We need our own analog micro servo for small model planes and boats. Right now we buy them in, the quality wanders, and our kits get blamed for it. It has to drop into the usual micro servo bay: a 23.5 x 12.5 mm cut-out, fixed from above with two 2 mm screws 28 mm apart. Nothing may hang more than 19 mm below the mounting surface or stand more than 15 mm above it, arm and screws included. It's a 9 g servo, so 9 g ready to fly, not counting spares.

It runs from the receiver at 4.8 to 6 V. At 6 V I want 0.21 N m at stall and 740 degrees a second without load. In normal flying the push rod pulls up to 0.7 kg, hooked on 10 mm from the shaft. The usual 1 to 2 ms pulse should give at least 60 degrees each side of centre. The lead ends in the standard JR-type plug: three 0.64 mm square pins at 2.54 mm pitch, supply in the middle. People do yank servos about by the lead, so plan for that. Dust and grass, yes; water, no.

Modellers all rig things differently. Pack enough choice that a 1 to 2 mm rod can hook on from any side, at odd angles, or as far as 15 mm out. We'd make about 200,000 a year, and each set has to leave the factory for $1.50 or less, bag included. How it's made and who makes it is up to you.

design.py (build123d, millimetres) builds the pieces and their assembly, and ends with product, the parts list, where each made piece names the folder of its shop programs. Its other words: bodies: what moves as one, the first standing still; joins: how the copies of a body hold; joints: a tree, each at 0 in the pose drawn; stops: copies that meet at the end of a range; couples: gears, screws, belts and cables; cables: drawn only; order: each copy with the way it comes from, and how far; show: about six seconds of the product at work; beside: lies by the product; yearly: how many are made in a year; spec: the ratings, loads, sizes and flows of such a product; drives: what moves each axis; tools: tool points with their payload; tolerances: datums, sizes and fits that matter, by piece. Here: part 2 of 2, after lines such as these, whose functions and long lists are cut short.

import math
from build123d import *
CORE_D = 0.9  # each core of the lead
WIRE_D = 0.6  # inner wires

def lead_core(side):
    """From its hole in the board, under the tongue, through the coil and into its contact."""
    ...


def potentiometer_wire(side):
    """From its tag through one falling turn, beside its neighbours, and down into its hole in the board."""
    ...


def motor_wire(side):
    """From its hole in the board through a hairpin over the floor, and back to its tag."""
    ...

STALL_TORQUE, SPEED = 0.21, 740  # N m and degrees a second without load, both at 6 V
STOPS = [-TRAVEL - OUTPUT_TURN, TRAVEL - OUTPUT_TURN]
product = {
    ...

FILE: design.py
    # Supply: one rail of 4.8 to 6 V from the receiver, through plug and lead (black ground, red plus, white pulse) to J1; 0.7 A at stall, on cores of 28 AWG.
    # Motor: the servo chip U1 switches the bridge Q1 to Q4 (2.5 A or more), which drives it through J3 and the two white wires; 1.4 A for a moment when it reverses.
    # Potentiometer: U1's 2.5 V regulator feeds it with 0.5 mA, and reads its wiper, through J2 and the three red wires.
    # A servo has no brake, fuse or stop button: without pulses or supply the motor gets no current.
    # The lead is one flat ribbon, drawn as its three cores; all wires are drawn with their insulation right to the solder
    "cables": [
        *[{"d": CORE_D, "finish": colour, "through": lead_core(side)} for side, colour in ((-1, "black plastic"), (0, "#b02a2a plastic"), (1, "#dcdacb plastic"))],
        *[{"d": WIRE_D, "finish": "red plastic", "through": potentiometer_wire(side)} for side in (-1, 0, 1)],
        *[{"d": WIRE_D, "finish": "white plastic", "through": motor_wire(side)} for side in (-1, 1)],
    ],
    "order": [
        {"put": ["Middle case-1"]},
        {"group": "motor", "steps": [
            {"put": ["Motor can-1", "Motor end cap-1", "Motor shaft-1"]},
            {"put": ["Pinion-1"], "from": [0, 0, 1], "travel": 4},
        ]},
        # Motor, potentiometer and lead are soldered to the board on the bench; it hangs beside the case on its wires until the gears are in
        {"put": ["@motor"], "from": [0, 0, -1], "travel": 18},
        {"put": ["Potentiometer body-1", "Potentiometer shaft-1"], "from": [0, 0, -1], "travel": 22},
        {"put": ["Gear pin-1"], "from": [0, 0, 1], "travel": 12},
        {"put": ["First gear-1"], "from": [0, 0, 1], "travel": 12},
        {"put": ["Second gear-1"], "from": [0, 0, 1], "travel": 12},
        {"put": ["Third gear-1"], "from": [0, 0, 1], "travel": 12},
        {"put": ["Output gear-1"], "from": [0, 0, 1], "travel": 10},  # pressed home on the shaft's end, with the shaft backed from below
        {"put": ["Top cover-1"], "from": [0, 0, 1], "travel": 15},
        {"put": ["Control board-1"], "from": [0, 0, -1], "travel": 8},  # the slack of the wires folds in above and below it
        {"put": ["Bottom cover-1"], "from": [0, 0, -1], "travel": 12},
        {"put": [f"Case screw-{k}" for k in (1, 2, 3, 4)], "from": [0, 0, -1], "travel": 20},
        {"put": ["Cross horn-1"], "from": [0, 0, 1], "travel": 6},
        {"put": ["Horn screw-1"], "from": [0, 0, 1], "travel": 8},
        {"put": ["Plug housing-1", "Plug contact-1", "Plug contact-2", "Plug contact-3"], "from": [0, 0, 1], "travel": 10},
        {"put": ["Disc horn-1", "Arm horn-1", "Mounting screw-1", "Mounting screw-2"], "from": [0, 0, 1], "travel": 10},
    ],
    "show": [
        {"move": {"output": 60}, "seconds": 1},
        {"move": {"output": -60}, "seconds": 1.5},
        {"move": {"output": STOPS[1]}, "seconds": 1.2},
        {"move": {"output": STOPS[0]}, "seconds": 1.5},
        {"move": {"output": 0}, "seconds": 1},
    ],
    "spec": {
        "grams": 9,  # the servo alone; the spare horns and mounting screws add 1.2
        "volts": 6,
        "loads": [{"joint": "output", "newton_metres": STALL_TORQUE}],
    },
}
